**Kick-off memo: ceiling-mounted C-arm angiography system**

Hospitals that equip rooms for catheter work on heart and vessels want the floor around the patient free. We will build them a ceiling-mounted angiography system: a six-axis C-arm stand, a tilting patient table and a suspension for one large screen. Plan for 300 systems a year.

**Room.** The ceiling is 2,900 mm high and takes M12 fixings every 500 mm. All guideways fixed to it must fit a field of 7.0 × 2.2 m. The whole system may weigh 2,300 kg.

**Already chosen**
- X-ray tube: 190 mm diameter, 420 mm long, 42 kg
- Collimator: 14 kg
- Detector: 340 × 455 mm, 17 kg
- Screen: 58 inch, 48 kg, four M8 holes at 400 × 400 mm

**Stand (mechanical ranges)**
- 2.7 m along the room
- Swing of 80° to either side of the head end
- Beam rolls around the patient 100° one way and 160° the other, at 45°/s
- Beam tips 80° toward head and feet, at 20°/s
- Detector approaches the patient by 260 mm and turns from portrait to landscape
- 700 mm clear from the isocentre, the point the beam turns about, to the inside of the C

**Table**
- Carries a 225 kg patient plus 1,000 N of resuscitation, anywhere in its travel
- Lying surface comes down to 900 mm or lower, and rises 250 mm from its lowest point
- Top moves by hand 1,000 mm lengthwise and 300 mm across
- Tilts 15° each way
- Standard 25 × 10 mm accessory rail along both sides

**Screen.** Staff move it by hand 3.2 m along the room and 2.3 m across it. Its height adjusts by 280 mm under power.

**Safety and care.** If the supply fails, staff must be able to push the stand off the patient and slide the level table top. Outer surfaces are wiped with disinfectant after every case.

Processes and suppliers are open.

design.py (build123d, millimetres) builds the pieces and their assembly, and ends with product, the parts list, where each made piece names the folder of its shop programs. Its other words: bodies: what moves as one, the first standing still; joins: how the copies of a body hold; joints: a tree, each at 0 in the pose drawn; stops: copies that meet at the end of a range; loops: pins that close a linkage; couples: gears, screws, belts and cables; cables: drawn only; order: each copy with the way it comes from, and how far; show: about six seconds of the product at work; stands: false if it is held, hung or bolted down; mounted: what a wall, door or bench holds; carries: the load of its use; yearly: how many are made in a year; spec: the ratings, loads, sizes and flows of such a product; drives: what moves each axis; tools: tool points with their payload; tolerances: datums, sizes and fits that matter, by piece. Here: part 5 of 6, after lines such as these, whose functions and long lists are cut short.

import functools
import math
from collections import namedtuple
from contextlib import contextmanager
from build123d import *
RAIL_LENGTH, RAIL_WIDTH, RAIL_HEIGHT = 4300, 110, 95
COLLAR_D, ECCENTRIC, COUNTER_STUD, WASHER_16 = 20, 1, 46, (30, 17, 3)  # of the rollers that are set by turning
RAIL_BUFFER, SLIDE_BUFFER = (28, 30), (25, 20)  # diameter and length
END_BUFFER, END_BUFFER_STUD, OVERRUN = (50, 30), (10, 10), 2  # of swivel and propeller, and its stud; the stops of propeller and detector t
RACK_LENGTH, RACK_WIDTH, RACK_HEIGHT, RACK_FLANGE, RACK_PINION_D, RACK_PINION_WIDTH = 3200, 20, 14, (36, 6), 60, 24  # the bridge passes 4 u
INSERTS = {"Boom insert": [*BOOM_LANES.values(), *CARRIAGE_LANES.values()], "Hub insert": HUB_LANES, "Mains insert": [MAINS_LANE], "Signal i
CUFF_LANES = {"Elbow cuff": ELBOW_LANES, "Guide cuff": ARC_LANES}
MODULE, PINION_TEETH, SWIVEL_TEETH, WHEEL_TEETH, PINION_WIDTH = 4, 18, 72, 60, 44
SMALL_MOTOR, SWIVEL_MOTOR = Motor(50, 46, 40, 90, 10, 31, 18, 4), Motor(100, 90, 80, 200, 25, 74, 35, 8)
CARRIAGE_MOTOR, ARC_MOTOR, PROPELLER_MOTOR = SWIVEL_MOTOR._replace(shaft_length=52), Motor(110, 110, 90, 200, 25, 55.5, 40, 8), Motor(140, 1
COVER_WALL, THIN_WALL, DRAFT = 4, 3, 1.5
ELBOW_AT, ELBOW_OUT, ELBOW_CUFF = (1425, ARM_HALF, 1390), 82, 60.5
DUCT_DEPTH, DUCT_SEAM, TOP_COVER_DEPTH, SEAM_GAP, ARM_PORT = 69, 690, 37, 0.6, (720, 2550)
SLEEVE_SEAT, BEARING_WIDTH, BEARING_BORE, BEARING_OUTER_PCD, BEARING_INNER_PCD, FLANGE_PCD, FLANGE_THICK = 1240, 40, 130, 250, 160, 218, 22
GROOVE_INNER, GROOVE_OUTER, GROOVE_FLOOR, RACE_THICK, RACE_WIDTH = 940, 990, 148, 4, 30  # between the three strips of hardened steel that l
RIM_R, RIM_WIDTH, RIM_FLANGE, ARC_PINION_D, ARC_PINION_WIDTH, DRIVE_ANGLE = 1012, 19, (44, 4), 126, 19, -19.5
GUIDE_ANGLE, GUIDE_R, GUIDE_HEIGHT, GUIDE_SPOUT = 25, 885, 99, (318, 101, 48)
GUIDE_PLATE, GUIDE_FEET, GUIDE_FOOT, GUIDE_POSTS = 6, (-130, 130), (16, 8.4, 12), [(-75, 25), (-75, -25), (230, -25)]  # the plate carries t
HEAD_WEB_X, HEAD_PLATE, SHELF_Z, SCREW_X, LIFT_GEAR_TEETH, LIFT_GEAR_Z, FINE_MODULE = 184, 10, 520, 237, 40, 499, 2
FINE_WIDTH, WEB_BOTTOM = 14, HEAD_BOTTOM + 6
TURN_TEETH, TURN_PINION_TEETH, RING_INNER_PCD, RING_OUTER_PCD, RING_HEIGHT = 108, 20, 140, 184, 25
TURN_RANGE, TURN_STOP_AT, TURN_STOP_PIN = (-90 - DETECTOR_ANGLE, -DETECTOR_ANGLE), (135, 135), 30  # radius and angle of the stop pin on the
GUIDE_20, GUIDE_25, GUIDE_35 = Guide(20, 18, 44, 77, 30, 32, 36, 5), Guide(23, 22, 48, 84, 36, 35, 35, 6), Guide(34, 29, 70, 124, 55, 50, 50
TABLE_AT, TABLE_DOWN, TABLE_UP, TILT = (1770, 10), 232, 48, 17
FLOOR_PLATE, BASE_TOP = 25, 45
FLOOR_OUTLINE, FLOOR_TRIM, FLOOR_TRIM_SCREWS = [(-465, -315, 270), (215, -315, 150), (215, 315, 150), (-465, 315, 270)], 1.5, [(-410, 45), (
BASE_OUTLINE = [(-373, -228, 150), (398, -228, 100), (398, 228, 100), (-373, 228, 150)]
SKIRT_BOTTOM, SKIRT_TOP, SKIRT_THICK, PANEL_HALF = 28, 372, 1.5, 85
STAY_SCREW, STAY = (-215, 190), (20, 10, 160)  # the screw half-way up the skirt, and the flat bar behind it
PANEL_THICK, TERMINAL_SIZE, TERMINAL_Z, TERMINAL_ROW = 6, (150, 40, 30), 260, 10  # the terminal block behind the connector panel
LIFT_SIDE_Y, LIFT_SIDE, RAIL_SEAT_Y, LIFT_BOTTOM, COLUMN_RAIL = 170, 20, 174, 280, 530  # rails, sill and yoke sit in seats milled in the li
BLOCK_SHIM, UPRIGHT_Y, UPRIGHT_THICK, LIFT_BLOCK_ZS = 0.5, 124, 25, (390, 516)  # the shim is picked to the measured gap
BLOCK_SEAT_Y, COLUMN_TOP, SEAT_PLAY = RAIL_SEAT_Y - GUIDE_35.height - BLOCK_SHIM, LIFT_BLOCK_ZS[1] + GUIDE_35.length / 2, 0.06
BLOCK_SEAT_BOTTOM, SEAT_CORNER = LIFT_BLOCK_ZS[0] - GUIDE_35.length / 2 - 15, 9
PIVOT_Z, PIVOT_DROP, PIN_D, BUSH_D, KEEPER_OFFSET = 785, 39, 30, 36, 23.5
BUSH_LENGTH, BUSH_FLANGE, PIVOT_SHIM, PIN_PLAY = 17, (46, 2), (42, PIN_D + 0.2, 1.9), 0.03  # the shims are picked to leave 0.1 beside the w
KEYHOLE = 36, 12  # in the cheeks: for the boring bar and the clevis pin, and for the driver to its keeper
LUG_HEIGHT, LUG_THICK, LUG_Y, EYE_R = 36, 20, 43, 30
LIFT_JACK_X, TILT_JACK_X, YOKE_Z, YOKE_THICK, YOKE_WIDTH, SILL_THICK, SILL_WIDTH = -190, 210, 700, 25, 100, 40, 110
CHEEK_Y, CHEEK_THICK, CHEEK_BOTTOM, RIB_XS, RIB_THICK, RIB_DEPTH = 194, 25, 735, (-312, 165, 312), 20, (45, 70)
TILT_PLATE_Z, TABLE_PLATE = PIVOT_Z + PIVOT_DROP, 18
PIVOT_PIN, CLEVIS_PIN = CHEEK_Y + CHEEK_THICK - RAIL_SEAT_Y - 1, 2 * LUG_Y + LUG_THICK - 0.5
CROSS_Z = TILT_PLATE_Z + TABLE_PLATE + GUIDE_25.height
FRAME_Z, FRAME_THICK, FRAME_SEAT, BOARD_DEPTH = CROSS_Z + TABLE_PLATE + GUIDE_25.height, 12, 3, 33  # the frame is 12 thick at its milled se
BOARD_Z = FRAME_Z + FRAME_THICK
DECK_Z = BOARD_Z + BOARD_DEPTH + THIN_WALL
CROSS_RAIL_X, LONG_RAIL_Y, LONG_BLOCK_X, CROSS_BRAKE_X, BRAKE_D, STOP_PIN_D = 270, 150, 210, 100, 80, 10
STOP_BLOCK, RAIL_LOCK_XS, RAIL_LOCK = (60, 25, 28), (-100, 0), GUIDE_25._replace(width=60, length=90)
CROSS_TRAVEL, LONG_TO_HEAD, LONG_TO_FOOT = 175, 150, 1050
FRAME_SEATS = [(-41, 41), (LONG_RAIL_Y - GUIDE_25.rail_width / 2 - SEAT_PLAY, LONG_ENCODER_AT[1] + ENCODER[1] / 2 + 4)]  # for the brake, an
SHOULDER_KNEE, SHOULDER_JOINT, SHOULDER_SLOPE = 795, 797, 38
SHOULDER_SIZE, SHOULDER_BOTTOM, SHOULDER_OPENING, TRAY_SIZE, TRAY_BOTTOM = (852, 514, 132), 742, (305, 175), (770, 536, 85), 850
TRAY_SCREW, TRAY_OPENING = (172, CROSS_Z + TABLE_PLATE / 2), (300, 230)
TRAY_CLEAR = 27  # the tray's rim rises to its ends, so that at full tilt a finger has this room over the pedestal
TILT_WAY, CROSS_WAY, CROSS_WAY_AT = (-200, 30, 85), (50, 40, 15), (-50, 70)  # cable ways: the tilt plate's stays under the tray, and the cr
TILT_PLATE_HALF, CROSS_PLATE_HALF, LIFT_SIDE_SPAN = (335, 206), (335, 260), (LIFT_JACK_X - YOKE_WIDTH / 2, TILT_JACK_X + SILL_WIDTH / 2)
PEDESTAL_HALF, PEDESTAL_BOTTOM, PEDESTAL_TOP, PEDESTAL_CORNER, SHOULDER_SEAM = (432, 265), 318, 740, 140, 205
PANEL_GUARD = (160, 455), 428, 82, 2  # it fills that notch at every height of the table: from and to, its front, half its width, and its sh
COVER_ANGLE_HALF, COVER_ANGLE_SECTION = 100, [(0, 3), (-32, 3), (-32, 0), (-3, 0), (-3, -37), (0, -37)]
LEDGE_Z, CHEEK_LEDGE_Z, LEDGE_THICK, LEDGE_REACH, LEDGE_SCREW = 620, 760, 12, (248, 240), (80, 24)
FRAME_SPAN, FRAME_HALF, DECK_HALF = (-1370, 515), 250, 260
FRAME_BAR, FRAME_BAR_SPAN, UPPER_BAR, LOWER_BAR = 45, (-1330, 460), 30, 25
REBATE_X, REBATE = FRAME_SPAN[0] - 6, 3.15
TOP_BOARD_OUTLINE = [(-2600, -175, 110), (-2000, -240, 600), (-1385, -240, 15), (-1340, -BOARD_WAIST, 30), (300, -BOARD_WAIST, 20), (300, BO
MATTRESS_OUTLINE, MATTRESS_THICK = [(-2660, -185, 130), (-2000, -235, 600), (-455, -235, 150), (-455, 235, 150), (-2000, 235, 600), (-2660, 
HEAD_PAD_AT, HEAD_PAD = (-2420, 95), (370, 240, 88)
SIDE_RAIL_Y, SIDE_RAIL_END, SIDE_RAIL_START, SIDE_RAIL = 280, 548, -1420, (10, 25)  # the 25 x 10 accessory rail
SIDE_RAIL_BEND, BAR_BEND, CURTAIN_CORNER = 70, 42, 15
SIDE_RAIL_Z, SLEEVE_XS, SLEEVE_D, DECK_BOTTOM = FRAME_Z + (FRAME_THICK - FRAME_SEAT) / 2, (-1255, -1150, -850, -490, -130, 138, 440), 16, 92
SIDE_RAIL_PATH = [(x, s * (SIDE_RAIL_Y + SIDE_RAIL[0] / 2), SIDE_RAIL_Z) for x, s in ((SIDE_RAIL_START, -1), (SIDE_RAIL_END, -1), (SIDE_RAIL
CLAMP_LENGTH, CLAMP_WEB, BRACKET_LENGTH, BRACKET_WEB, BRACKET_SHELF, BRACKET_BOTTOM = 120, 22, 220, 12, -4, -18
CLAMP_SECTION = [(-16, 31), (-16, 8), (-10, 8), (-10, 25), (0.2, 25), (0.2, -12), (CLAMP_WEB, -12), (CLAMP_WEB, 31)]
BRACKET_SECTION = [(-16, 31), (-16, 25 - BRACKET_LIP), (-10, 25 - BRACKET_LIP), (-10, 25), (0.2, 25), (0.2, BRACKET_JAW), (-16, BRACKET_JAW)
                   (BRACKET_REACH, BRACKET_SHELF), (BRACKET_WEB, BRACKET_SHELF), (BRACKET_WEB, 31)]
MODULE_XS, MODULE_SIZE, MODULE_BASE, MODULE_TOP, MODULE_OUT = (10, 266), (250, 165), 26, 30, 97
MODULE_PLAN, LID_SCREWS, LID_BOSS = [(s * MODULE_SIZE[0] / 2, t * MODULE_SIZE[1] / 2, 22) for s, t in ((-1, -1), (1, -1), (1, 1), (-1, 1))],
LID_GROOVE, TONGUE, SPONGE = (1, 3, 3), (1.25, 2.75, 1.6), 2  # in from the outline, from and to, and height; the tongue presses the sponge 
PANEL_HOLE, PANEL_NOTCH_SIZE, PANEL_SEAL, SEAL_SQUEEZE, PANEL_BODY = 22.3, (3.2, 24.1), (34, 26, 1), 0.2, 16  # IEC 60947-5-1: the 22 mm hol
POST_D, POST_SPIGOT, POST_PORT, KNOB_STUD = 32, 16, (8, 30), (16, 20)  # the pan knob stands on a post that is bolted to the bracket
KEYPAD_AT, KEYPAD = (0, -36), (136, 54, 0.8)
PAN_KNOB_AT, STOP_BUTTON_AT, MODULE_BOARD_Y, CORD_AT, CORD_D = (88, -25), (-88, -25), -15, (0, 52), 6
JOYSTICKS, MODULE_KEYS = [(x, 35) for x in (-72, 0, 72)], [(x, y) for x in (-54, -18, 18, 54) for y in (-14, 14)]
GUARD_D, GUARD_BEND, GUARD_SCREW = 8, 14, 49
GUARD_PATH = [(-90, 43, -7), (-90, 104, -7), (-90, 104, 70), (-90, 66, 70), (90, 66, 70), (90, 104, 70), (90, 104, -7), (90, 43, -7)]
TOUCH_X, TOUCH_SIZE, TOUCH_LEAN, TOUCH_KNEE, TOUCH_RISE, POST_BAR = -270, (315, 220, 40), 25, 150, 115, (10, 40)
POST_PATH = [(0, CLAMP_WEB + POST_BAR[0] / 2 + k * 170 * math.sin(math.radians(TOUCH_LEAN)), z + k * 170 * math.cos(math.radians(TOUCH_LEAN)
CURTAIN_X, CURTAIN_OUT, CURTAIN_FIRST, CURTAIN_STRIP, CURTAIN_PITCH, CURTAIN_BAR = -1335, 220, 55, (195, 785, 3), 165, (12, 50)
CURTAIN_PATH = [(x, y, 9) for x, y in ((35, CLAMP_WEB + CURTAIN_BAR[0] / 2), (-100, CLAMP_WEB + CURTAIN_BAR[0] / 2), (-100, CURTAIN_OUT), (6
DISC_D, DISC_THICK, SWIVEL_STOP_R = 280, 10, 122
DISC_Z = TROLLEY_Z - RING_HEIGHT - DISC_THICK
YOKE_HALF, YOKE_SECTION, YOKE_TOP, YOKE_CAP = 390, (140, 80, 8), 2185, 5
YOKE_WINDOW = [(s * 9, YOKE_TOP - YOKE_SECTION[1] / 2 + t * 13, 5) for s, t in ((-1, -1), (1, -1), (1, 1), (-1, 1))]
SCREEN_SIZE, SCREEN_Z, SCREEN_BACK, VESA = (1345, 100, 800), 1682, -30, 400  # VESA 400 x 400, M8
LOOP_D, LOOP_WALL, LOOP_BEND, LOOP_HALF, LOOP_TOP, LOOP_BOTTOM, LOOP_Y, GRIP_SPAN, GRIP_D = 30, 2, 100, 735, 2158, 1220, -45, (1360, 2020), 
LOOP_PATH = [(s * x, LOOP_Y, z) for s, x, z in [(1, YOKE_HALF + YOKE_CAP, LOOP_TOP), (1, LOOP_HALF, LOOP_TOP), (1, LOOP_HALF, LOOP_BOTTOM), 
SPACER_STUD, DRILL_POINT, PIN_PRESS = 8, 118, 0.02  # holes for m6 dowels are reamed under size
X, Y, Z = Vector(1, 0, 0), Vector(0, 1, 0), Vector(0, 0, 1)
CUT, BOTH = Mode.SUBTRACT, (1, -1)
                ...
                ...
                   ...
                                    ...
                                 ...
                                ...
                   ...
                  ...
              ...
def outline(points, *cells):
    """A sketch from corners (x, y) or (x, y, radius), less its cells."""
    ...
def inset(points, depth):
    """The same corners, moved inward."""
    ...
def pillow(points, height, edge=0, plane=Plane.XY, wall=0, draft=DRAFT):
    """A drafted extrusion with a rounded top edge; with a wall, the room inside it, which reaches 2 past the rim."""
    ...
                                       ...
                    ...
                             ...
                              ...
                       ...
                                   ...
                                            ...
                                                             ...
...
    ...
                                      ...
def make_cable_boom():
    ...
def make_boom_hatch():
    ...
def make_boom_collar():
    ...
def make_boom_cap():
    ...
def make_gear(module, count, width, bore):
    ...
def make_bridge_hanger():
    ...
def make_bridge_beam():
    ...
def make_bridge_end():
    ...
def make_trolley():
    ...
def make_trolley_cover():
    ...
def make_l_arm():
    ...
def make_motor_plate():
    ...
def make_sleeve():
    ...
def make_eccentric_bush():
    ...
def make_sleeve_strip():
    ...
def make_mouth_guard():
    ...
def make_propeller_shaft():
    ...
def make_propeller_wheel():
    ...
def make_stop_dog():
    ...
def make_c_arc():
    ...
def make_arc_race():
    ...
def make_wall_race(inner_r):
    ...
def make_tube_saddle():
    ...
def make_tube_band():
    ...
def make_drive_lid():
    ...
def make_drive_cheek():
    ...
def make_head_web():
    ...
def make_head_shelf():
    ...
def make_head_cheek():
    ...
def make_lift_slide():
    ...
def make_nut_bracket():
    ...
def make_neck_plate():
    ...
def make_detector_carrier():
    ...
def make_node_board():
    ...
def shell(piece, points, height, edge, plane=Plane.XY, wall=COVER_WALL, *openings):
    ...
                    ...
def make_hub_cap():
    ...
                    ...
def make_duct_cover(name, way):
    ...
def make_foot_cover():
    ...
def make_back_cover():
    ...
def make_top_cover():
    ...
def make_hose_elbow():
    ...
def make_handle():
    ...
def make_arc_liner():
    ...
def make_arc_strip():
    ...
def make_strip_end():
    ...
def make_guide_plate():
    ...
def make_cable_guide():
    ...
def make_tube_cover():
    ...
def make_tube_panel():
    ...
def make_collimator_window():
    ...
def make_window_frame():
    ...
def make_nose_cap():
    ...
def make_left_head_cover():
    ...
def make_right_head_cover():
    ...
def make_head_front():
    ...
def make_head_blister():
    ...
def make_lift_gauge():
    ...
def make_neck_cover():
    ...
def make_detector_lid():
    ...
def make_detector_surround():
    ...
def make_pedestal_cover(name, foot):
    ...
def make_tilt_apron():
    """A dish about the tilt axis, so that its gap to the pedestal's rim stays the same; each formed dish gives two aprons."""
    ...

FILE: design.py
def shoulder(piece, *cuts):
    top = TILT_DECK + COVER_WALL
    opening = pillow(centred(2 * SHOULDER_OPENING[0], 2 * SHOULDER_OPENING[1], 20), 12, 0, level(top - 8), draft=0)
    slope = inset(centred(*SHOULDER_SIZE), -(SHOULDER_KNEE - SHOULDER_BOTTOM + 10) * tan(SHOULDER_SLOPE))
    body = lambda wall: (pillow(centred(*SHOULDER_SIZE), 120, 0, level(SHOULDER_BOTTOM), wall) & pillow(slope, top - SHOULDER_BOTTOM + 10, 10, level(SHOULDER_BOTTOM - 10), wall, SHOULDER_SLOPE)).solid()
    hollow(piece, body(0), body(COVER_WALL), opening, *cuts)


def make_shoulder_end():
    with BuildPart() as piece:
        shoulder("Shoulder end", beyond(SHOULDER_SEAM + SEAM_GAP / 2, -1))
        drill(piece, "Shoulder end")
    return piece.part


def make_shoulder_side():
    with BuildPart() as piece:
        shoulder("Shoulder side")
        add(brick((SEAM_GAP / 2 - SHOULDER_SEAM, SHOULDER_SEAM - SEAM_GAP / 2), (0, 500), (SHOULDER_JOINT + SEAM_GAP / 2, 1000)), mode=Mode.INTERSECT)
        drill(piece, "Shoulder side")
    return piece.part


def make_shoulder_panel():
    with BuildPart() as piece:
        plate(rectangle(SEAM_GAP / 2 - SHOULDER_SEAM, SHOULDER_SEAM - SEAM_GAP / 2, SHOULDER_BOTTOM, SHOULDER_JOINT - SEAM_GAP / 2), THIN_WALL, side_plane(APRON_HALF))
    return piece.part


def make_tray_half():
    top = CROSS_DECK + THIN_WALL
    rake = brick((0, 600), (-400, 400), (-200, PEDESTAL_TOP + TRAY_CLEAR - PIVOT_Z)).moved(Pos(0, 0, PIVOT_Z) * Rot(0, -TILT, 0))
    with BuildPart() as piece:
        shell("Tray half", centred(*TRAY_SIZE), top - TRAY_BOTTOM, 6, level(TRAY_BOTTOM), THIN_WALL, pillow(centred(2 * TRAY_OPENING[0], 2 * TRAY_OPENING[1], 20), 12, 0, level(top - 8), draft=0), beyond(SEAM_GAP / 2, -1), rake)
        drill(piece, "Tray half")
    return piece.part


def make_deck_cover():
    start = FRAME_SPAN[0] - 5
    with BuildPart() as piece:
        body = lambda wall: pillow(rectangle(start - 100, FRAME_SPAN[1] + 6, -DECK_HALF, DECK_HALF, 45), DECK_Z - DECK_BOTTOM, 16, level(DECK_BOTTOM), wall, 3)
        hollow("Deck cover", body(0), body(THIN_WALL), brick((start - 200, start), (-300, 300), (0, 1000)))
        drill(piece, "Deck cover")
    return piece.part


def make_mattress():
    with BuildPart() as piece:
        hollow("Mattress", pillow(MATTRESS_OUTLINE, MATTRESS_THICK, 26, level(DECK_Z), draft=3))
    return piece.part


def make_head_pad():
    length, width, height = HEAD_PAD
    with BuildPart() as piece:
        hollow("Head pad", (pillow(centred(length, width, 45), height, 22, draft=3) - Solid.make_sphere(170).moved(Pos(20, 0, height + 145))).solid())
    return piece.part


def make_module_base():
    outer, inner, height = TONGUE
    ledges = [rim_band(a, b, MODULE_BASE, height + 1) for a, b in ((-1, outer), (inner, COVER_WALL + 1))]
    with BuildPart() as piece:
        shell("Module base", MODULE_PLAN, MODULE_BASE + height, 8, facing_down(MODULE_BASE + height), COVER_WALL, *ledges)
        drill(piece, "Module base")
    return piece.part


def make_module_top():
    (boss_d, boss_height), (notch, reach) = LID_BOSS, PANEL_NOTCH_SIZE
    body, foot = lambda wall: pillow(MODULE_PLAN, MODULE_TOP, 12, level(MODULE_BASE), wall), LID_CROWN - boss_height
    bosses = [turned([(0, foot), (boss_d / 2, foot), (boss_d / 2 + boss_height * tan(DRAFT), LID_CROWN), (0, LID_CROWN)], Pos(*p, 0)) for p in corners(*LID_SCREWS)]
    keyed = bar((0, 0, LID_CROWN - 1), Z, PANEL_HOLE, COVER_WALL + 2).fuse(brick((0, reach - PANEL_HOLE / 2), (-notch / 2, notch / 2), (LID_CROWN - 1, MODULE_HEIGHT + 1)))
    with BuildPart() as piece:
        hollow("Module top", body(0), body(COVER_WALL).cut(*bosses), rim_band(*LID_GROOVE[:2], MODULE_BASE - 1, LID_GROOVE[2] + 1), *(bar((*p, foot - 1), Z, 5, SPACER_STUD + 2) for p in corners(*LID_SCREWS)),
               *(keyed.moved(Pos(*p, 0)) for p in (*JOYSTICKS, STOP_BUTTON_AT, PAN_KNOB_AT)), bar((*KEYPAD_AT, LID_CROWN - 1), Z, 10, COVER_WALL + 2))  # the keypad shuts the hole for its own tail
    return piece.part


POST_PROFILE = [(POST_SPIGOT / 2 - 0.5, 0), (POST_SPIGOT / 2, 0.5), (POST_SPIGOT / 2, COVER_WALL), (POST_D / 2, COVER_WALL), (POST_D / 2, LID_CROWN - 0.5), (POST_D / 2 - 0.5, LID_CROWN)]


def make_knob_post():
    with BuildPart() as piece:
        lathe([(0, 0), *POST_PROFILE, (0, LID_CROWN)])
        drill(piece, "Knob post")
    return piece.part


# ================================================================ monitor suspension
def make_column_disc():
    with BuildPart() as piece:
        extrude(level(DISC_Z) * ring(DISC_D, 120), DISC_THICK, dir=Z)
        drill(piece, "Column disc")
    return piece.part


def make_screen_yoke():
    with BuildPart() as piece:
        extrude(Plane((-YOKE_HALF, 0, YOKE_TOP - YOKE_SECTION[1] / 2), Y, X) * box_section(*YOKE_SECTION), 2 * YOKE_HALF, dir=X)
        plate(YOKE_WINDOW, YOKE_SECTION[2], side_plane(YOKE_SECTION[2] - YOKE_SECTION[0] / 2), CUT)
        drill(piece, "Screen yoke")
    return piece.part


def make_yoke_cap():
    with BuildPart() as piece:
        plate(centred(*YOKE_SECTION[:2], 2 * YOKE_SECTION[2]), YOKE_CAP, Plane((-YOKE_CAP / 2, 0, YOKE_TOP - YOKE_SECTION[1] / 2), Y, X))
    return piece.part


def make_screen_strap():
    with BuildPart() as piece:
        block((-30, 30), (SCREEN_BACK, SCREEN_BACK + 12), (SCREEN_Z - VESA / 2 - 30, YOKE_TOP - YOKE_SECTION[1]))
        drill(piece, "Screen strap")
    return piece.part


def make_guard_loop():
    with BuildPart() as piece:
        add(bent(ring(LOOP_D, LOOP_D - 2 * LOOP_WALL), LOOP_PATH, LOOP_BEND))
    return piece.part


# ================================================================ table
def make_floor_plate():
    with BuildPart() as piece:
        plate(FLOOR_OUTLINE, FLOOR_PLATE)
        drill(piece, "Floor plate")
    return piece.part


def make_floor_trim():
    with BuildPart() as piece:
        plate(inset(FLOOR_OUTLINE, 12), FLOOR_TRIM, level(-FLOOR_TRIM / 2))
        plate(inset(BASE_OUTLINE, -0.5), FLOOR_TRIM, level(-FLOOR_TRIM / 2), CUT)
        block((-500, 500), (-500, SEAM_GAP / 2), (-1, 1), CUT)
        drill(piece, "Floor trim")
    return piece.part

def make_table_base():
    with BuildPart() as piece:
        plate(BASE_OUTLINE, BASE_TOP - FLOOR_PLATE, level(FLOOR_PLATE))
        drill(piece, "Table base")
    return piece.part


def make_column_web():
    with BuildPart() as piece:
        plate(rectangle(UPRIGHT_THICK - UPRIGHT_Y, UPRIGHT_Y - UPRIGHT_THICK, BASE_TOP, COLUMN_TOP), 20, end_plane(-10))
    return piece.part


UPRIGHT_OUTLINE = [(s * x, z, r) for s, row in ((1, 1), (-1, -1)) for x, z, r in [(90, BASE_TOP, 0), (90, COLUMN_TOP - 20, 10), (GUIDE_35.width / 2 + 7, COLUMN_TOP, 10)][::row]]
BLOCK_SEAT = rectangle(-GUIDE_35.width / 2 - SEAT_PLAY / 2, GUIDE_35.width / 2 + SEAT_PLAY / 2, BLOCK_SEAT_BOTTOM, COLUMN_TOP + 30, SEAT_CORNER)


def make_column_upright():
    with BuildPart() as piece:
        plate(UPRIGHT_OUTLINE, UPRIGHT_THICK, side_plane(UPRIGHT_Y))
        plate(BLOCK_SEAT, UPRIGHT_Y - BLOCK_SEAT_Y, side_plane(UPRIGHT_Y), CUT)
        drill(piece, "Column upright")
    return piece.part


def make_block_shim():
    with BuildPart() as piece:
        plate(rectangle(1 - GUIDE_35.width / 2, GUIDE_35.width / 2 - 1, LIFT_BLOCK_ZS[0] - GUIDE_35.length / 2, COLUMN_TOP, 2), BLOCK_SHIM, side_plane(BLOCK_SEAT_Y + BLOCK_SHIM))
        drill(piece, "Block shim")
    return piece.part


def make_connector_panel():
    with BuildPart() as piece:
        plate(rectangle(-PANEL_HALF - 10, PANEL_HALF + 10, BASE_TOP, SKIRT_TOP), PANEL_THICK, end_plane(PANEL_X - PANEL_THICK))
        drill(piece, "Connector panel")
    return piece.part


def make_panel_guard():
    (bottom, top), front, half, wall = PANEL_GUARD
    with BuildPart() as piece:
        plate(mirrored([(front - wall, half - wall, 2), (PANEL_X, half - wall), (PANEL_X, half), (front, half, 2 + wall)]), top - bottom, level(bottom))
        plate([(PANEL_X - 5, SKIRT_TOP), (PANEL_X, SKIRT_TOP), (front - 2 * wall, top - 15), (front - 2 * wall, top + 5), (PANEL_X - 5, top + 5)], 200, side_plane(100), CUT)  # clear of the tilt apron
    return piece.part


def make_guard_floor():
    (bottom, _), front, half, wall = PANEL_GUARD
    with BuildPart() as piece:
        plate(mirrored([(PANEL_X, half - wall), (front - wall, half - wall, 3)]), wall, level(bottom))
    return piece.part


def make_skirt_stay():
    with BuildPart() as piece:
        block((-STAY[0] / 2, STAY[0] / 2), (-STAY[1], 0), (0, STAY[2]))
        drill(piece, "Skirt stay")
    return piece.part


def make_skirt():
    with BuildPart() as piece:
        extrude(level(SKIRT_BOTTOM) * outline(inset(BASE_OUTLINE, -SKIRT_THICK), BASE_OUTLINE), SKIRT_TOP - SKIRT_BOTTOM, dir=Z)
        block((0, PANEL_X + 10), (-PANEL_HALF, PANEL_HALF), (0, SKIRT_TOP), CUT)
        drill(piece, "Skirt")
    return piece.part


PIVOT_CREST = PIVOT_Z + (PIVOT_DROP - 4) / cos(45)
LIFT_SIDE_OUTLINE = [(-70, LIFT_BOTTOM, 20), (LIFT_SIDE_SPAN[1], LIFT_BOTTOM, 5), (LIFT_SIDE_SPAN[1], 380, 30), (200, 480, 30), (200, PIVOT_CREST - 200, 20), (0, PIVOT_CREST, PIVOT_DROP - 4), (YOKE_Z + 40 - PIVOT_CREST, YOKE_Z + 40, 30),
                     (LIFT_SIDE_SPAN[0], YOKE_Z + 40, 5), (LIFT_SIDE_SPAN[0], 620, 30), (-70, 440, 60)]
LIFT_SIDE_SEATS = [rectangle(-GUIDE_35.rail_width / 2 - SEAT_PLAY / 2, GUIDE_35.rail_width / 2 + SEAT_PLAY / 2, LIFT_BOTTOM - SEAT_CORNER, PIVOT_CREST, SEAT_CORNER),  # for the rail, the sill and the yoke
                   rectangle(TILT_JACK_X - SILL_WIDTH / 2 - SEAT_CORNER, LIFT_SIDE_SPAN[1] + SEAT_CORNER, LIFT_BOTTOM - SEAT_CORNER, LIFT_BOTTOM + SILL_THICK, SEAT_CORNER),
                   rectangle(LIFT_SIDE_SPAN[0] - SEAT_CORNER, LIFT_JACK_X + YOKE_WIDTH / 2 + SEAT_CORNER, YOKE_Z - 0.5, YOKE_Z + YOKE_THICK, SEAT_CORNER)]


def make_lift_side(name, side):
    with BuildPart() as piece:
        plate(LIFT_SIDE_OUTLINE, LIFT_SIDE, side_plane(side * LIFT_SIDE_Y + LIFT_SIDE * (side > 0)))
        for seat in LIFT_SIDE_SEATS:
            plate(seat, 2 * RAIL_SEAT_Y, side_plane(RAIL_SEAT_Y), CUT)
        drill(piece, name)
    return piece.part


def make_cross_member(name, x, width, z, thickness):
    with BuildPart() as piece:
        plate(rectangle(x - width / 2, x + width / 2, -RAIL_SEAT_Y, RAIL_SEAT_Y), thickness, level(z))
        drill(piece, name)
    return piece.part


def make_tilt_cheek():
    end = RIB_XS[-1] + RIB_THICK / 2
    half = [(end, TILT_PLATE_Z), (end, TILT_PLATE_Z - RIB_DEPTH[0]), (COVER_ANGLE_HALF + 20, CHEEK_BOTTOM, 60)]
    with BuildPart() as piece:
        plate(half + [(-p[0], *p[1:]) for p in reversed(half)], CHEEK_THICK, side_plane(CHEEK_Y + CHEEK_THICK))
        for s in BOTH:
            rod((s * TILT_JACK_X, CHEEK_Y, PIVOT_Z), Y, KEYHOLE[0], CHEEK_THICK, CUT)
            extrude(side_plane(CHEEK_Y) * Pos(s * (TILT_JACK_X + KEEPER_OFFSET / 2), PIVOT_Z) * slot(KEEPER_OFFSET, KEYHOLE[1]), CHEEK_THICK, dir=Y, mode=CUT)
        drill(piece, "Tilt cheek")
    return piece.part


def make_tilt_rib():
    half = [(CHEEK_Y, TILT_PLATE_Z), (CHEEK_Y, TILT_PLATE_Z - RIB_DEPTH[0]), (80, TILT_PLATE_Z - RIB_DEPTH[1], 60)]
    with BuildPart() as piece:
        plate(half + [(-p[0], *p[1:]) for p in reversed(half)], RIB_THICK, end_plane(-RIB_THICK / 2))
    return piece.part


def make_stop_block():
    width, thickness, height = STOP_BLOCK
    with BuildPart() as piece:
        plate(centred(thickness, height), width, Plane((-width / 2, 0, -thickness / 2), Z, X))
        drill(piece, "Stop block")
    return piece.part


def make_frame_bar(height):
    with BuildPart() as piece:
        block(FRAME_BAR_SPAN, (-FRAME_BAR / 2, FRAME_BAR / 2), (0, height))
    return piece.part


def make_lug():
    with BuildPart() as piece:
        plate([(5 - SILL_WIDTH / 2, -LUG_HEIGHT), (SILL_WIDTH / 2 - 5, -LUG_HEIGHT), (EYE_R, LUG_HEIGHT, 25), (-EYE_R, LUG_HEIGHT, 25)], LUG_THICK, side_plane(LUG_THICK / 2))
        drill(piece, "Lug")
    return piece.part


def make_tilt_lug():
    left, right = RIB_XS[1] + RIB_THICK / 2 - TILT_JACK_X, RIB_XS[2] - RIB_THICK / 2 - TILT_JACK_X
    with BuildPart() as piece:
        plate([(left, PIVOT_DROP), (left, -LUG_HEIGHT, 4), (right, -LUG_HEIGHT, 4), (right, PIVOT_DROP)], LUG_THICK, side_plane(LUG_THICK / 2))
        drill(piece, "Tilt lug")
    return piece.part


def make_ledge(name, inner, outer, top):
    with BuildPart() as piece:
        plate([(-COVER_ANGLE_HALF, inner), (COVER_ANGLE_HALF, inner), (COVER_ANGLE_HALF, outer, 6), (-COVER_ANGLE_HALF, outer, 6)], LEDGE_THICK, level(top - LEDGE_THICK))
        drill(piece, name)
    return piece.part


def make_tilt_plate():
    with BuildPart() as piece:
        plate(centred(2 * TILT_PLATE_HALF[0], 2 * TILT_PLATE_HALF[1], 30), TABLE_PLATE, level(TILT_PLATE_Z))
        plate(rectangle(*TILT_WAY[:2], -TILT_WAY[2], TILT_WAY[2], 30), TABLE_PLATE, level(TILT_PLATE_Z), CUT)  # cable way
        drill(piece, "Tilt plate")
    return piece.part


def make_cross_plate():
    with BuildPart() as piece:
        plate(centred(2 * CROSS_PLATE_HALF[0], 2 * CROSS_PLATE_HALF[1], 25), TABLE_PLATE, level(CROSS_Z))
        for s in BOTH:
            plate(centred(*CROSS_WAY), TABLE_PLATE, Plane((CROSS_WAY_AT[0], s * CROSS_WAY_AT[1], CROSS_Z)), CUT)  # cable ways
        drill(piece, "Cross plate")
    return piece.part


def make_top_frame():
    thickness, bottom = FRAME_THICK + FRAME_SEAT, level(FRAME_Z - FRAME_SEAT)
    with BuildPart() as piece:
        plate(mirrored([(FRAME_SPAN[0], FRAME_HALF, 5), (FRAME_SPAN[1], FRAME_HALF, 40)]), thickness, bottom)
        for x in spaced(-1120, 250, 4):
            for s in BOTH:
                plate(rectangle(x - 200, x + 200, s * 85 - 40, s * 85 + 40, 30), thickness, bottom, CUT)
        for low, high in (*FRAME_SEATS, [-y for y in FRAME_SEATS[1][::-1]]):
            plate(rectangle(FRAME_SPAN[0] - 1, FRAME_SPAN[1] + 1, low, high), FRAME_SEAT, bottom, CUT)
        drill(piece, "Top frame")
    return piece.part


def make_top_board():
    with BuildPart() as piece:
        plate(TOP_BOARD_OUTLINE, DECK_Z - BOARD_Z, level(BOARD_Z))
        block((REBATE_X, 400), (-FRAME_HALF, FRAME_HALF), (DECK_Z - REBATE, DECK_Z), CUT)  # rebate for the deck cover
        drill(piece, "Top board")
    return piece.part


def make_rail_sleeve():
    with BuildPart() as piece:
        rod((0, 0, 0), Z, SLEEVE_D, SIDE_RAIL_Y - FRAME_HALF)
        drill(piece, "Rail sleeve")
    return piece.part


def make_accessory_rail():
    with BuildPart() as piece:
        add(bent(outline(centred(*SIDE_RAIL)), SIDE_RAIL_PATH, SIDE_RAIL_BEND))
        drill(piece, "Accessory rail")
    return piece.part


def make_rail_hook(name, section, length):
    with BuildPart() as piece:
        plate(section, length, end_plane(-length / 2))
        drill(piece, name)
    return piece.part


def make_module_guard():
    with BuildPart() as piece:
        add(bent(ring(GUARD_D), GUARD_PATH, GUARD_BEND))
    return piece.part


def make_touch_post():
    with BuildPart() as piece:
        add(bent(outline(centred(*POST_BAR)), POST_PATH, BAR_BEND))
        drill(piece, "Touch post")
    return piece.part


def make_curtain_arm():
    with BuildPart() as piece:
        add(bent(outline(centred(*CURTAIN_BAR)), CURTAIN_PATH, BAR_BEND))
        drill(piece, "Curtain arm")
    return piece.part


def make_curtain_strip():
    width, length, thickness = CURTAIN_STRIP
    with BuildPart() as piece:
        plate(rectangle(-width / 2, width / 2, 30 - length, 30, CURTAIN_CORNER), thickness, side_plane(thickness))
        drill(piece, "Curtain strip")
    return piece.part


def make_cover_angle():
    with BuildPart() as piece:
        plate(COVER_ANGLE_SECTION, 2 * COVER_ANGLE_HALF, end_plane(-COVER_ANGLE_HALF))
        drill(piece, "Cover angle")
    return piece.part

def copies(piece, shape): return [where * shape for where in PLACES[piece]]


if __name__ == "__main__":
    assembly = Compound(children=[
        *copies("Ceiling rail", make_ceiling_rail()),  # Ceiling rail
        *copies("Rail track", make_track(RAIL_LENGTH)),  # Rail track
        *copies("Rack", make_rack()),  # Rack
        *copies("Hose socket", make_hose_socket()),  # Hose socket
        *copies("Boom insert", make_hose_insert("Boom insert")),  # Boom insert
        *copies("Hub insert", make_hose_insert("Hub insert")),  # Hub insert
        *copies("Mains insert", make_hose_insert("Mains insert")),  # Mains insert
        *copies("Signal insert", make_hose_insert("Signal insert")),  # Signal insert
        *copies("Carriage floor", make_carriage_floor()),  # Carriage floor
        *copies("Carriage drive side", make_carriage_side("Carriage drive side", 1)),  # Carriage drive side
        *copies("Carriage side", make_carriage_side("Carriage side", -1)),  # Carriage side
        *copies("Carriage rib", make_carriage_rib("Carriage rib", (-260, 0, 260))),  # Carriage rib
        *copies("Carriage end", make_carriage_rib("Carriage end", ())),  # Carriage end
        *copies("Cable boom", make_cable_boom()),  # Cable boom
        *copies("Boom collar", make_boom_collar()),  # Boom collar
        *copies("Boom cap", make_boom_cap()),  # Boom cap
        *copies("Swivel stop", make_swivel_stop()),  # Swivel stop
        *copies("Boom grommet", make_grommet("Boom grommet")),  # Boom grommet
        *copies("Rail roller", make_rail_roller()),  # Rail roller
        *copies("Sprung roller", make_rail_roller()),  # Sprung roller
        *copies("Lock nut", make_lock_nut()),  # Lock nut
        *copies("Counter roller", make_counter_roller()),  # Counter roller
        *copies("Stud washer", make_washer(*WASHER_16)),  # Stud washer
        *copies("Buffer", make_buffer(*RAIL_BUFFER)),  # Buffer
        *copies("End buffer", make_buffer(*END_BUFFER, *END_BUFFER_STUD)),  # End buffer
        *copies("Distance sensor", make_distance_sensor()),  # Distance sensor
        *copies("Carriage gearmotor", make_gearmotor("Carriage gearmotor", CARRIAGE_MOTOR)),  # Carriage gearmotor
        *copies("Carriage gearmotor shaft", make_motor_shaft("Carriage gearmotor shaft", CARRIAGE_MOTOR, RACK_PINION_WIDTH)),  # Carriage gearmotor shaft
        *copies("Rack pinion", make_rack_pinion(RACK_PINION_D, RACK_PINION_WIDTH, CARRIAGE_MOTOR.shaft_d)),  # Rack pinion
        *copies("End washer M10", make_end_washer(ARC_MOTOR.shaft_d)),  # End washer M10
        *copies("Swivel gearmotor", make_gearmotor("Swivel gearmotor", SWIVEL_MOTOR)),  # Swivel gearmotor
        *copies("Swivel gearmotor shaft", make_motor_shaft("Swivel gearmotor shaft", SWIVEL_MOTOR, PINION_WIDTH)),  # Swivel gearmotor shaft
        *copies("Swivel pinion", make_gear(MODULE, PINION_TEETH, PINION_WIDTH, SWIVEL_MOTOR.shaft_d)),  # Swivel pinion
        *copies("Swivel outer ring", make_swivel_outer_ring()),  # Swivel outer ring
        *copies("Swivel inner ring", make_swivel_inner_ring()),  # Swivel inner ring
        *copies("Bridge hanger", make_bridge_hanger()),  # Bridge hanger
        *copies("Bridge beam", make_bridge_beam()),  # Bridge beam
        *copies("Bridge track", make_track(BRIDGE_LENGTH)),  # Bridge track
        *copies("Drag pad", make_drag_pad()),  # Drag pad
        *copies("Trolley", make_trolley()),  # Trolley
        *copies("Trolley cover", make_trolley_cover()),  # Trolley cover
        *copies("Stop pin", make_pin(STOP_PIN_D, 40)),  # Stop pin
        *copies("Bridge end", make_bridge_end()),  # Bridge end
        *copies("Rail end", make_rail_end()),  # Rail end
        *copies("L-arm", make_l_arm()),  # L-arm
        *copies("Propeller outer ring", make_propeller_ring("Propeller outer ring", 140, 0.1)),  # Propeller outer ring
        *copies("Propeller inner ring", make_propeller_ring("Propeller inner ring", BEARING_BORE / 2, 0)),  # Propeller inner ring
        *copies("Sleeve", make_sleeve()),  # Sleeve
        *copies("Propeller shaft", make_propeller_shaft()),  # Propeller shaft
        *copies("Arc roller", make_arc_roller()),  # Arc roller
        *copies("Eccentric bush", make_eccentric_bush()),  # Eccentric bush
        *copies("Thin nut", make_thin_nut()),  # Thin nut
        *copies("Sleeve strip", make_sleeve_strip()),  # Sleeve strip
        *copies("Mouth guard", make_mouth_guard()),  # Mouth guard
        *copies("Hose branch", make_hose_branch()),  # Hose branch
        *copies("Lead clamp", make_clip("Lead clamp")),  # Lead clamp
        *copies("Hose holder", make_clip("Hose holder")),  # Hose holder
        *copies("Propeller wheel", make_propeller_wheel()),  # Propeller wheel
        *copies("Stop dog", make_stop_dog()),  # Stop dog
        *copies("Motor plate", make_motor_plate()),  # Motor plate
        *copies("Propeller gearmotor", make_gearmotor("Propeller gearmotor", PROPELLER_MOTOR)),  # Propeller gearmotor
        *copies("Propeller gearmotor shaft", make_motor_shaft("Propeller gearmotor shaft", PROPELLER_MOTOR, PINION_WIDTH)),  # Propeller gearmotor shaft
        *copies("Propeller pinion", make_gear(MODULE, PINION_TEETH, PINION_WIDTH, PROPELLER_MOTOR.shaft_d)),  # Propeller pinion
        *copies("End washer M12", make_end_washer(PROPELLER_MOTOR.shaft_d)),  # End washer M12
        *copies("C-arc", make_c_arc()),  # C-arc
        *copies("Inner race", make_wall_race(GROOVE_INNER - RACE_THICK)),  # Inner race
        *copies("Outer race", make_wall_race(GROOVE_OUTER)),  # Outer race
        *copies("Arc race", make_arc_race()),  # Arc race
        *copies("Gear rim", make_gear_rim()),  # Gear rim
        *copies("Tube saddle", make_tube_saddle()),  # Tube saddle
        *copies("Peel shim", make_peel_shim()),  # Peel shim
        *copies("Head web", make_head_web()),  # Head web
        *copies("Head shelf", make_head_shelf()),  # Head shelf
        *copies("Head cheek", make_head_cheek()),  # Head cheek
        *copies("Runner block 20", make_runner_block("Runner block 20", GUIDE_20)),  # Runner block 20
        *copies("Lift slide", make_lift_slide()),  # Lift slide
        *copies("Lift rail", make_profile_rail("Lift rail", GUIDE_20, 490)),  # Lift rail
        *copies("Cable tie mount", make_clip("Cable tie mount")),  # Cable tie mount
        *copies("Slide grommet", make_grommet("Slide grommet")),  # Slide grommet
        *copies("Nut bracket", make_nut_bracket()),  # Nut bracket
        *copies("Screw bearing", make_screw_bearing()),  # Screw bearing
        *copies("Ball screw", make_ball_screw()),  # Ball screw
        *copies("Ball nut", make_ball_nut()),  # Ball nut
        *copies("Lift servo", make_lift_servo()),  # Lift servo
        *copies("Lift servo shaft", make_motor_shaft("Lift servo shaft", SMALL_MOTOR, FINE_WIDTH)),  # Lift servo shaft
        *copies("Lift gear", make_gear(FINE_MODULE, LIFT_GEAR_TEETH, FINE_WIDTH, SMALL_MOTOR.shaft_d)),  # Lift gear
        *copies("End washer M4", make_end_washer(SMALL_MOTOR.shaft_d)),  # End washer M4
        *copies("Drive lid", make_drive_lid()),  # Drive lid
        *copies("Drive cheek", make_drive_cheek()),  # Drive cheek
        *copies("Arc gearmotor", make_gearmotor("Arc gearmotor", ARC_MOTOR)),  # Arc gearmotor
        *copies("Arc gearmotor shaft", make_motor_shaft("Arc gearmotor shaft", ARC_MOTOR, ARC_PINION_WIDTH)),  # Arc gearmotor shaft
        *copies("Arc pinion", make_rack_pinion(ARC_PINION_D, ARC_PINION_WIDTH, ARC_MOTOR.shaft_d)),  # Arc pinion
        *copies("X-ray tube", make_x_ray_tube()),  # X-ray tube
        *copies("Tube band", make_tube_band()),  # Tube band
        *copies("Collimator", make_collimator()),  # Collimator
        *copies("Neck plate", make_neck_plate()),  # Neck plate
        *copies("Turn stop pin", make_pin(STOP_PIN_D, TURN_STOP_PIN)),  # Turn stop pin
        *copies("Turn gearmotor", make_gearmotor("Turn gearmotor", SMALL_MOTOR)),  # Turn gearmotor
        *copies("Turn gearmotor shaft", make_motor_shaft("Turn gearmotor shaft", SMALL_MOTOR, FINE_WIDTH)),  # Turn gearmotor shaft
        *copies("Turn pinion", make_gear(FINE_MODULE, TURN_PINION_TEETH, FINE_WIDTH, SMALL_MOTOR.shaft_d)),  # Turn pinion
        *copies("Detector carrier", make_detector_carrier()),  # Detector carrier
        *copies("Turn inner ring", make_small_inner_ring("Turn inner ring")),  # Turn inner ring
        *copies("Turn outer ring", make_small_outer_ring("Turn outer ring", True)),  # Turn outer ring
        *copies("Flat detector", make_flat_detector()),  # Flat detector
        *copies("Detector lid", make_detector_lid()),  # Detector lid
        *copies("Detector surround", make_detector_surround()),  # Detector surround
        *copies("Neck cover", make_neck_cover()),  # Neck cover
        *copies("Arc liner", make_arc_liner()),  # Arc liner
        *copies("Arc strip", make_arc_strip()),  # Arc strip
        *copies("Guide foot", make_washer(*GUIDE_FOOT)),  # Guide foot
        *copies("Guide plate", make_guide_plate()),  # Guide plate
        *copies("Guide cuff", make_hose_cuff("Guide cuff", GUIDE_SPOUT[2])),  # Guide cuff
        *copies("Cable guide", make_cable_guide()),  # Cable guide
        *copies("Tube cover", make_tube_cover()),  # Tube cover
        *copies("Tube panel", make_tube_panel()),  # Tube panel
        *copies("Strip end", make_strip_end()),  # Strip end
        *copies("Collimator window", make_collimator_window()),  # Collimator window
        *copies("Window frame", make_window_frame()),  # Window frame
        *copies("Nose cap", make_nose_cap()),  # Nose cap
        *copies("Left head cover", make_left_head_cover()),  # Left head cover
        *copies("Right head cover", make_right_head_cover()),  # Right head cover
        *copies("Head front", make_head_front()),  # Head front
        *copies("Head blister", make_head_blister()),  # Head blister
        *copies("Lift gauge", make_lift_gauge()),  # Lift gauge
        *copies("Rubber pad", make_rubber_pad()),  # Rubber pad
        *copies("Hub cap", make_hub_cap()),  # Hub cap
        *copies("Hose joint", make_hose_joint()),  # Hose joint
        *copies("Hose ball", make_hose_ball()),  # Hose ball
        *copies("Elbow cuff", make_hose_cuff("Elbow cuff", ELBOW_OUT)),  # Elbow cuff
        *copies("Hose elbow", make_hose_elbow()),  # Hose elbow
        *copies("Handle", make_handle()),  # Handle

        *copies("Release key", make_release_key()),  # Release key
        *copies("Key grommet", make_grommet("Key grommet")),  # Key grommet
        *copies("Node board", make_node_board()),  # Node board
        *copies("Arm grommet", make_grommet("Arm grommet")),  # Arm grommet
        *copies("Duct cover", make_duct_cover("Duct cover", 1)),  # Duct cover
        *copies("Duct end cover", make_duct_cover("Duct end cover", -1)),  # Duct end cover
        *copies("Foot cover", make_foot_cover()),  # Foot cover
        *copies("Back cover", make_back_cover()),  # Back cover
        *copies("Top cover", make_top_cover()),  # Top cover
        *copies("Boom hatch", make_boom_hatch()),  # Boom hatch
        *copies("Port grommet", make_grommet("Port grommet")),  # Port grommet
        *copies("Column disc", make_column_disc()),  # Column disc
        *copies("Lifting column", make_lifting_column()),  # Lifting column
        *copies("Column ram", make_column_ram()),  # Column ram
        *copies("Monitor inner ring", make_small_inner_ring("Monitor inner ring")),  # Monitor inner ring
        *copies("Monitor outer ring", make_small_outer_ring("Monitor outer ring", False)),  # Monitor outer ring
        *copies("Guard loop", make_guard_loop()),  # Guard loop
        *copies("Loop grip", make_loop_grip()),  # Loop grip
        *copies("Screen yoke", make_screen_yoke()),  # Screen yoke
        *copies("Yoke cap", make_yoke_cap()),  # Yoke cap
        *copies("Screen strap", make_screen_strap()),  # Screen strap
        *copies("Yoke grommet", make_grommet("Yoke grommet")),  # Yoke grommet
        *copies("Screen", make_screen()),  # Screen
        *copies("Remote receiver", make_remote_receiver()),  # Remote receiver
        *copies("Floor plate", make_floor_plate()),  # Floor plate
        *copies("Table base", make_table_base()),  # Table base
        *copies("Column web", make_column_web()),  # Column web
        *copies("Column upright", make_column_upright()),  # Column upright
        *copies("Connector panel", make_connector_panel()),  # Connector panel
        *copies("Panel guard", make_panel_guard()),  # Panel guard
        *copies("Guard floor", make_guard_floor()),  # Guard floor
        *copies("Skirt stay", make_skirt_stay()),  # Skirt stay
        *copies("Block shim", make_block_shim()),  # Block shim
        *copies("Runner block 35", make_runner_block("Runner block 35", GUIDE_35)),  # Runner block 35
        *copies("Floor trim", make_floor_trim()),  # Floor trim
        *copies("Panel socket", make_panel_socket()),  # Panel socket
        *copies("Terminal block", make_terminal_block()),  # Terminal block
        *copies("Foot switch", make_foot_switch()),  # Foot switch
        *copies("Lift jack", make_lift_jack()),  # Lift jack
        *copies("Lift jack rod", make_lift_jack_rod()),  # Lift jack rod
        *copies("Skirt", make_skirt()),  # Skirt
        *copies("Far lift side", make_lift_side("Far lift side", 1)),  # Far lift side
        *copies("Pivot bush", make_pivot_bush()),  # Pivot bush
        *copies("Column rail", make_profile_rail("Column rail", GUIDE_35, COLUMN_RAIL)),  # Column rail
        *copies("Cover ledge", make_ledge("Cover ledge", LIFT_SIDE_Y + LIFT_SIDE, LEDGE_REACH[0], LEDGE_Z)),  # Cover ledge
        *copies("Lift sill", make_cross_member("Lift sill", TILT_JACK_X, SILL_WIDTH, LIFT_BOTTOM, SILL_THICK)),  # Lift sill
        *copies("Lug", make_lug()),  # Lug
        *copies("Tilt jack", make_tilt_jack()),  # Tilt jack
        *copies("Tilt jack rod", make_tilt_jack_rod()),  # Tilt jack rod
        *copies("Clevis pin", make_pin(PIN_D - PIN_PLAY, CLEVIS_PIN)),  # Clevis pin
        *copies("Wide washer", make_wide_washer()),  # Wide washer
        *copies("Lift yoke", make_cross_member("Lift yoke", LIFT_JACK_X, YOKE_WIDTH, YOKE_Z, YOKE_THICK)),  # Lift yoke
        *copies("Lift side", make_lift_side("Lift side", -1)),  # Lift side
        *copies("Tilt plate", make_tilt_plate()),  # Tilt plate
        *copies("Tilt cheek", make_tilt_cheek()),  # Tilt cheek
        *copies("Tilt rib", make_tilt_rib()),  # Tilt rib
        *copies("Tilt lug", make_tilt_lug()),  # Tilt lug
        *copies("Cheek ledge", make_ledge("Cheek ledge", CHEEK_Y + CHEEK_THICK, LEDGE_REACH[1], CHEEK_LEDGE_Z)),  # Cheek ledge
        *copies("Runner block 25", make_runner_block("Runner block 25", GUIDE_25)),  # Runner block 25
        *copies("Slide brake", make_slide_brake()),  # Slide brake
        *copies("Slide encoder", make_slide_encoder()),  # Slide encoder
        *copies("Pivot shim", make_washer(*PIVOT_SHIM)),  # Pivot shim
        *copies("Pivot pin", make_pin(PIN_D, PIVOT_PIN)),  # Pivot pin
        *copies("Far pedestal cover", make_pedestal_cover("Far pedestal cover", 1)),  # Far pedestal cover
        *copies("Cover angle", make_cover_angle()),  # Cover angle
        *copies("Near pedestal cover", make_pedestal_cover("Near pedestal cover", -1)),  # Near pedestal cover
        *copies("Tilt apron", make_tilt_apron()),  # Tilt apron
        *copies("Shoulder panel", make_shoulder_panel()),  # Shoulder panel
        *copies("Shoulder end", make_shoulder_end()),  # Shoulder end
        *copies("Shoulder side", make_shoulder_side()),  # Shoulder side
        *copies("Cross plate", make_cross_plate()),  # Cross plate
        *copies("Cross rail", make_profile_rail("Cross rail", GUIDE_25, 520)),  # Cross rail
        *copies("Rail lock", make_runner_block("Rail lock", RAIL_LOCK)),  # Rail lock
        *copies("Cross tape", make_tape(2 * CROSS_TRAVEL)),  # Cross tape
        *copies("Stop block", make_stop_block()),  # Stop block
        *copies("Slide buffer", make_buffer(*SLIDE_BUFFER)),  # Slide buffer
        *copies("Tray half", make_tray_half()),  # Tray half
        *copies("Top frame", make_top_frame()),  # Top frame
        *copies("Frame bar", make_frame_bar(UPPER_BAR)),  # Frame bar
        *copies("Lower frame bar", make_frame_bar(LOWER_BAR)),  # Lower frame bar
        *copies("Long tape", make_tape(LONG_TO_HEAD + LONG_TO_FOOT)),  # Long tape
        *copies("Long rail", make_profile_rail("Long rail", GUIDE_25, 1720)),  # Long rail
        *copies("Top board", make_top_board()),  # Top board
        *copies("Deck cover", make_deck_cover()),  # Deck cover
        *copies("Rail sleeve", make_rail_sleeve()),  # Rail sleeve
        *copies("Accessory rail", make_accessory_rail()),  # Accessory rail
        *copies("Mattress", make_mattress()),  # Mattress
        *copies("Head pad", make_head_pad()),  # Head pad
        *copies("Module bracket", make_rail_hook("Module bracket", BRACKET_SECTION, BRACKET_LENGTH)),  # Module bracket
        *copies("Module base", make_module_base()),  # Module base
        *copies("Cord grip", make_cord_grip()),  # Cord grip
        *copies("Module top", make_module_top()),  # Module top
        *copies("Knob post", make_knob_post()),  # Knob post
        *copies("Thread insert", make_thread_insert()),  # Thread insert
        *copies("Module seal", make_module_seal()),  # Module seal
        *copies("Panel seal", make_washer(*PANEL_SEAL)),  # Panel seal
        *copies("Panel nut", make_panel_nut()),  # Panel nut
        *copies("Joystick", make_joystick()),  # Joystick
        *copies("Keypad", make_keypad()),  # Keypad
        *copies("Stop button", make_panel_fitting([(18, 4, 1), (9, 4), (9, 10), (17, 12, 1), (17, 22, 6)])),  # Stop button
        *copies("Blanking plug", make_panel_fitting([(18, 3, 1.5)])),  # Blanking plug
        *copies("Pan knob", make_post_fitting([(18, 4, 1), (9, 6, 2), (9, 40), (24, 44, 3), (24, 70, 10)])),  # Pan knob
        *copies("Post cap", make_post_fitting([(18, 3, 1.5)])),  # Post cap
        *copies("Module guard", make_module_guard()),  # Module guard
        *copies("Thumb screw", make_thumb_screw()),  # Thumb screw
        *copies("Rail clamp", make_rail_hook("Rail clamp", CLAMP_SECTION, CLAMP_LENGTH)),  # Rail clamp
        *copies("Touch post", make_touch_post()),  # Touch post
        *copies("Touch screen", make_touch_screen()),  # Touch screen
        *copies("Touch glass", make_touch_glass()),  # Touch glass
        *copies("Curtain arm", make_curtain_arm()),  # Curtain arm
        *copies("Curtain strip", make_curtain_strip()),  # Curtain strip
        *copies("Button screw M4x8", make_screw("Button screw M4x8")),  # Button screw M4x8
        *copies("Button screw M4x10", make_screw("Button screw M4x10")),  # Button screw M4x10
        *copies("Button screw M4x12", make_screw("Button screw M4x12")),  # Button screw M4x12
        *copies("Button screw M4x16", make_screw("Button screw M4x16")),  # Button screw M4x16
        *copies("Button screw M5x12", make_screw("Button screw M5x12")),  # Button screw M5x12
        *copies("Button screw M8x16", make_screw("Button screw M8x16")),  # Button screw M8x16
        *copies("Cap screw M4x20", make_screw("Cap screw M4x20")),  # Cap screw M4x20
        *copies("Cap screw M4x25", make_screw("Cap screw M4x25")),  # Cap screw M4x25
        *copies("Cap screw M5x16", make_screw("Cap screw M5x16")),  # Cap screw M5x16
        *copies("Cap screw M5x20", make_screw("Cap screw M5x20")),  # Cap screw M5x20
        *copies("Cap screw M5x30", make_screw("Cap screw M5x30")),  # Cap screw M5x30
        *copies("Cap screw M6x16", make_screw("Cap screw M6x16")),  # Cap screw M6x16
        *copies("Cap screw M6x20", make_screw("Cap screw M6x20")),  # Cap screw M6x20
        *copies("Cap screw M6x25", make_screw("Cap screw M6x25")),  # Cap screw M6x25
        *copies("Cap screw M6x30", make_screw("Cap screw M6x30")),  # Cap screw M6x30
        *copies("Cap screw M6x35", make_screw("Cap screw M6x35")),  # Cap screw M6x35
        *copies("Cap screw M8x20", make_screw("Cap screw M8x20")),  # Cap screw M8x20
        *copies("Cap screw M8x25", make_screw("Cap screw M8x25")),  # Cap screw M8x25
        *copies("Cap screw M8x30", make_screw("Cap screw M8x30")),  # Cap screw M8x30
        *copies("Cap screw M8x35", make_screw("Cap screw M8x35")),  # Cap screw M8x35
        *copies("Cap screw M8x45", make_screw("Cap screw M8x45")),  # Cap screw M8x45
        *copies("Cap screw M10x20", make_screw("Cap screw M10x20")),  # Cap screw M10x20
        *copies("Cap screw M10x30", make_screw("Cap screw M10x30")),  # Cap screw M10x30
        *copies("Cap screw M12x16", make_screw("Cap screw M12x16")),  # Cap screw M12x16
        *copies("Cap screw M12x25", make_screw("Cap screw M12x25")),  # Cap screw M12x25
        *copies("Cap screw M12x35", make_screw("Cap screw M12x35")),  # Cap screw M12x35
        *copies("Cap screw M12x40", make_screw("Cap screw M12x40")),  # Cap screw M12x40
        *copies("Cap screw M12x45", make_screw("Cap screw M12x45")),  # Cap screw M12x45
        *copies("Cap screw M12x50", make_screw("Cap screw M12x50")),  # Cap screw M12x50
        *copies("Cap screw M12x55", make_screw("Cap screw M12x55")),  # Cap screw M12x55
        *copies("Cap screw M12x120", make_screw("Cap screw M12x120")),  # Cap screw M12x120
        *copies("Dowel 4x20", make_pin(*DOWELS["Dowel 4x20"])),  # Dowel 4x20
        *copies("Dowel 10x30", make_pin(*DOWELS["Dowel 10x30"])),  # Dowel 10x30
        *copies("Dowel 10x40", make_pin(*DOWELS["Dowel 10x40"])),  # Dowel 10x40
        *copies("Dowel 10x60", make_pin(*DOWELS["Dowel 10x60"])),  # Dowel 10x60
        *copies("Set screw M5x10", make_screw("Set screw M5x10")),  # Set screw M5x10
        *copies("Set screw M8x12", make_screw("Set screw M8x12")),  # Set screw M8x12
        *copies("Spacer M4x8", make_spacer("Spacer M4x8")),  # Spacer M4x8
        *copies("Spacer M4x10", make_spacer("Spacer M4x10")),  # Spacer M4x10
        *copies("Spacer M4x12", make_spacer("Spacer M4x12")),  # Spacer M4x12
        *copies("Spacer M4x18", make_spacer("Spacer M4x18")),  # Spacer M4x18
        *copies("Spacer M4x20", make_spacer("Spacer M4x20")),  # Spacer M4x20
        *copies("Spacer M4x35", make_spacer("Spacer M4x35")),  # Spacer M4x35
        *copies("Spacer M4x40", make_spacer("Spacer M4x40")),  # Spacer M4x40
        *copies("Spacer M4x65", make_spacer("Spacer M4x65")),  # Spacer M4x65
        *copies("Spacer M4x75", make_spacer("Spacer M4x75")),  # Spacer M4x75
        *copies("Spacer M4x95", make_spacer("Spacer M4x95")),  # Spacer M4x95
        *copies("Spacer M4x120", make_spacer("Spacer M4x120")),  # Spacer M4x120
        *copies("Spacer M4x150", make_spacer("Spacer M4x150")),  # Spacer M4x150
        *copies("Spacer M4x195", make_spacer("Spacer M4x195")),  # Spacer M4x195
        *copies("Sunk screw M5x16", make_screw("Sunk screw M5x16")),  # Sunk screw M5x16
        *copies("Sunk screw M6x20", make_screw("Sunk screw M6x20")),  # Sunk screw M6x20
        *copies("Sunk screw M6x25", make_screw("Sunk screw M6x25")),  # Sunk screw M6x25
        *copies("Sunk screw M6x30", make_screw("Sunk screw M6x30")),  # Sunk screw M6x30
        *copies("Sunk screw M6x55", make_screw("Sunk screw M6x55")),  # Sunk screw M6x55
        *copies("Sunk screw M8x25", make_screw("Sunk screw M8x25")),  # Sunk screw M8x25
        *copies("Sunk screw M8x30", make_screw("Sunk screw M8x30")),  # Sunk screw M8x30
        *copies("Sunk screw M8x60", make_screw("Sunk screw M8x60")),  # Sunk screw M8x60
        *copies("Sunk screw M8x70", make_screw("Sunk screw M8x70")),  # Sunk screw M8x70
        *copies("Sunk screw M8x80", make_screw("Sunk screw M8x80")),  # Sunk screw M8x80
        *copies("Sunk screw M10x35", make_screw("Sunk screw M10x35")),  # Sunk screw M10x35
    ])

# ================================================================ what each piece is
WHITE, GREY, DARK, BEIGE = "#dedbd0", "#a9aaa6", "#74767a", "#e6c88c"
STEEL, FRAME_STEEL, ALUMINIUM, SECTION, STAINLESS, CAST = "mild steel S235", "structural steel S355", "aluminium 6061-T6", "aluminium 6063-T6", "stainless steel 304", "aluminium A356"
MADE = [
    (SECTION, "anodised aluminium", ["Bridge beam", "Bridge hanger", "Trolley", "Module bracket", "Rail clamp", "Cover angle"]),
    (SECTION, "#b9bab8 paint", ["Ceiling rail"]), (SECTION, WHITE + " paint", ["C-arc", "Lift slide"]),
    (CAST, WHITE + " paint", ["L-arm"]), (CAST, "#909190 paint", ["Sleeve"]),
    (ALUMINIUM, GREY + " paint", ["Rail end", "Bridge end", "Trolley cover", "Hose socket", "Column disc", "Window frame"]), (ALUMINIUM, WHITE + " paint", ["Neck plate", "Touch post"]), (ALUMINIUM, BEIGE + " paint", ["Handle"]),
    (ALUMINIUM, "aluminium", ["Tube saddle", "Tube band", "Nut bracket", "Detector carrier", "Curtain arm", "Knob post"]),
    (STEEL, WHITE + " paint", ["Carriage floor", "Carriage drive side", "Carriage side", "Carriage rib", "Carriage end", "Cable boom", "Boom collar", "Boom cap", "Boom hatch", "Screen yoke", "Yoke cap", "Screen strap", "Guard loop", "Floor plate"]),
    (STEEL, GREY + " paint", ["Drive lid", "Drive cheek", "Connector panel", "Panel guard", "Guard floor", "Skirt stay", "Cover ledge", "Cheek ledge", "Head web", "Head shelf", "Head cheek"]),
    (FRAME_STEEL, GREY + " paint", ["Table base", "Column web", "Column upright", "Lift side", "Far lift side", "Lift yoke", "Lift sill", "Lug", "Tilt plate", "Tilt cheek", "Tilt rib", "Tilt lug", "Top frame", "Frame bar", "Lower frame bar"]),
    (STEEL, DARK + " paint", ["Guide plate"]), (STEEL, "zinc steel", ["Motor plate", "Stop block"]), (FRAME_STEEL, "zinc steel", ["Cross plate"]),
    ("steel C45", "steel", ["Rail track", "Bridge track", "Propeller shaft"]), ("spring steel", "steel", ["Arc race", "Inner race", "Outer race"]),
    ("alloy steel 42CrMo4", "steel", ["Swivel pinion", "Propeller pinion", "Propeller wheel", "Lift gear", "Turn pinion", "Pivot pin", "Clevis pin"]),
    (STAINLESS, "brushed stainless steel", ["Skirt", "Floor trim", "Block shim", "Accessory rail", "Rail sleeve", "Module guard"]),
    ("ABS", WHITE + " plastic", ["Hub cap", "Duct cover", "Duct end cover", "Foot cover", "Back cover", "Top cover", "Arc liner", "Tube cover", "Tube panel", "Nose cap", "Left head cover", "Right head cover", "Head front", "Head blister", "Neck cover",
                                 "Far pedestal cover", "Near pedestal cover", "Tilt apron", "Shoulder end", "Shoulder side", "Shoulder panel", "Tray half", "Deck cover", "Module top"]),
    ("ABS", DARK + " plastic", ["Hose elbow", "Cable guide", "Lift gauge"]), ("ABS", GREY + " plastic", ["Sleeve strip", "Mouth guard", "Module base"]), ("ABS", BEIGE + " plastic", ["Arc strip", "Strip end", "Detector lid", "Detector surround"]),
    ("acrylic", "clear", ["Collimator window"]), ("foam", BEIGE + " foam", ["Mattress"]), ("foam", "#1763c0 foam", ["Head pad"]), ("FR4", "green", ["Node board"]),
    (STEEL, WHITE + " paint", ["Swivel stop"]), (FRAME_STEEL, "zinc steel", ["Stop dog"]), ("steel C45", "steel", ["Eccentric bush"])]
BOUGHT = [  # what is ordered, finish, and the grams of each part
    ("flanged rack set, module 2, with a 30-tooth pinion", "steel", {"Rack": 10900, "Rack pinion": 420}),
    ("curved rack set, module 3, three segments of radius 1012, with a 42-tooth pinion", "blackened steel", {"Gear rim": 2380, "Arc pinion": 1750}),
    ("combined stud roller 62.5 x 30, M16, with an adjustable axial roller 18 x 16", "steel", {"Rail roller": 720}),
    ("combined stud roller 62.5 x 30, M16, with an axial roller 18 x 16 on disc springs, 400 N, 1.5 each way", "steel", {"Sprung roller": 720}),
    ("stud track roller 62.5 x 30, M16, with an eccentric collar 20, throw 1", "steel", {"Counter roller": 720}),
    ("combined stud roller 50 x 22, M16, with an adjustable axial roller 16 x 12", "steel", {"Arc roller": 370}),
    ("friction pad on an adjustable spring plunger M16, set to 10 N", "black rubber", {"Drag pad": 190}),  # with the rollers' drag, 30 N move the bridge or the trolley
    ("peel shim 9 x 24 x 1", "stainless steel", {"Peel shim": 3}), ("hose holder 70 mm on a swivel stud M10", "#8f8d88 plastic", {"Hose holder": 70}), ("cable clamp 9 mm on a stud M4", "black plastic", {"Cable tie mount": 3}),
    ("cable clamp 12 mm on a stand-off 60 with a stud M6", "black plastic", {"Lead clamp": 10}),
    *((f"split insert 78 for corrugated hose 68: ribbed jaws, and a rubber star for {len(lanes)} leads", "black plastic", {name: 170}) for name, lanes in INSERTS.items()),
    *((f"split cuff for corrugated hose 68 on a foot {height} high: ribbed jaws, and a rubber star for {len(CUFF_LANES[name])} leads", DARK + " paint", {name: grams}) for name, height, grams in (("Elbow cuff", ELBOW_OUT, 700), ("Guide cuff", GUIDE_SPOUT[2], 560))),
    ("split T-piece for corrugated hose 68: ribbed jaws at both ends, and a branch with a rubber cable clamp 12 mm, on a hollow steel stud M25 x 1.5 with a serrated union nut", "#8f8d88 plastic", {"Hose branch": 560}),
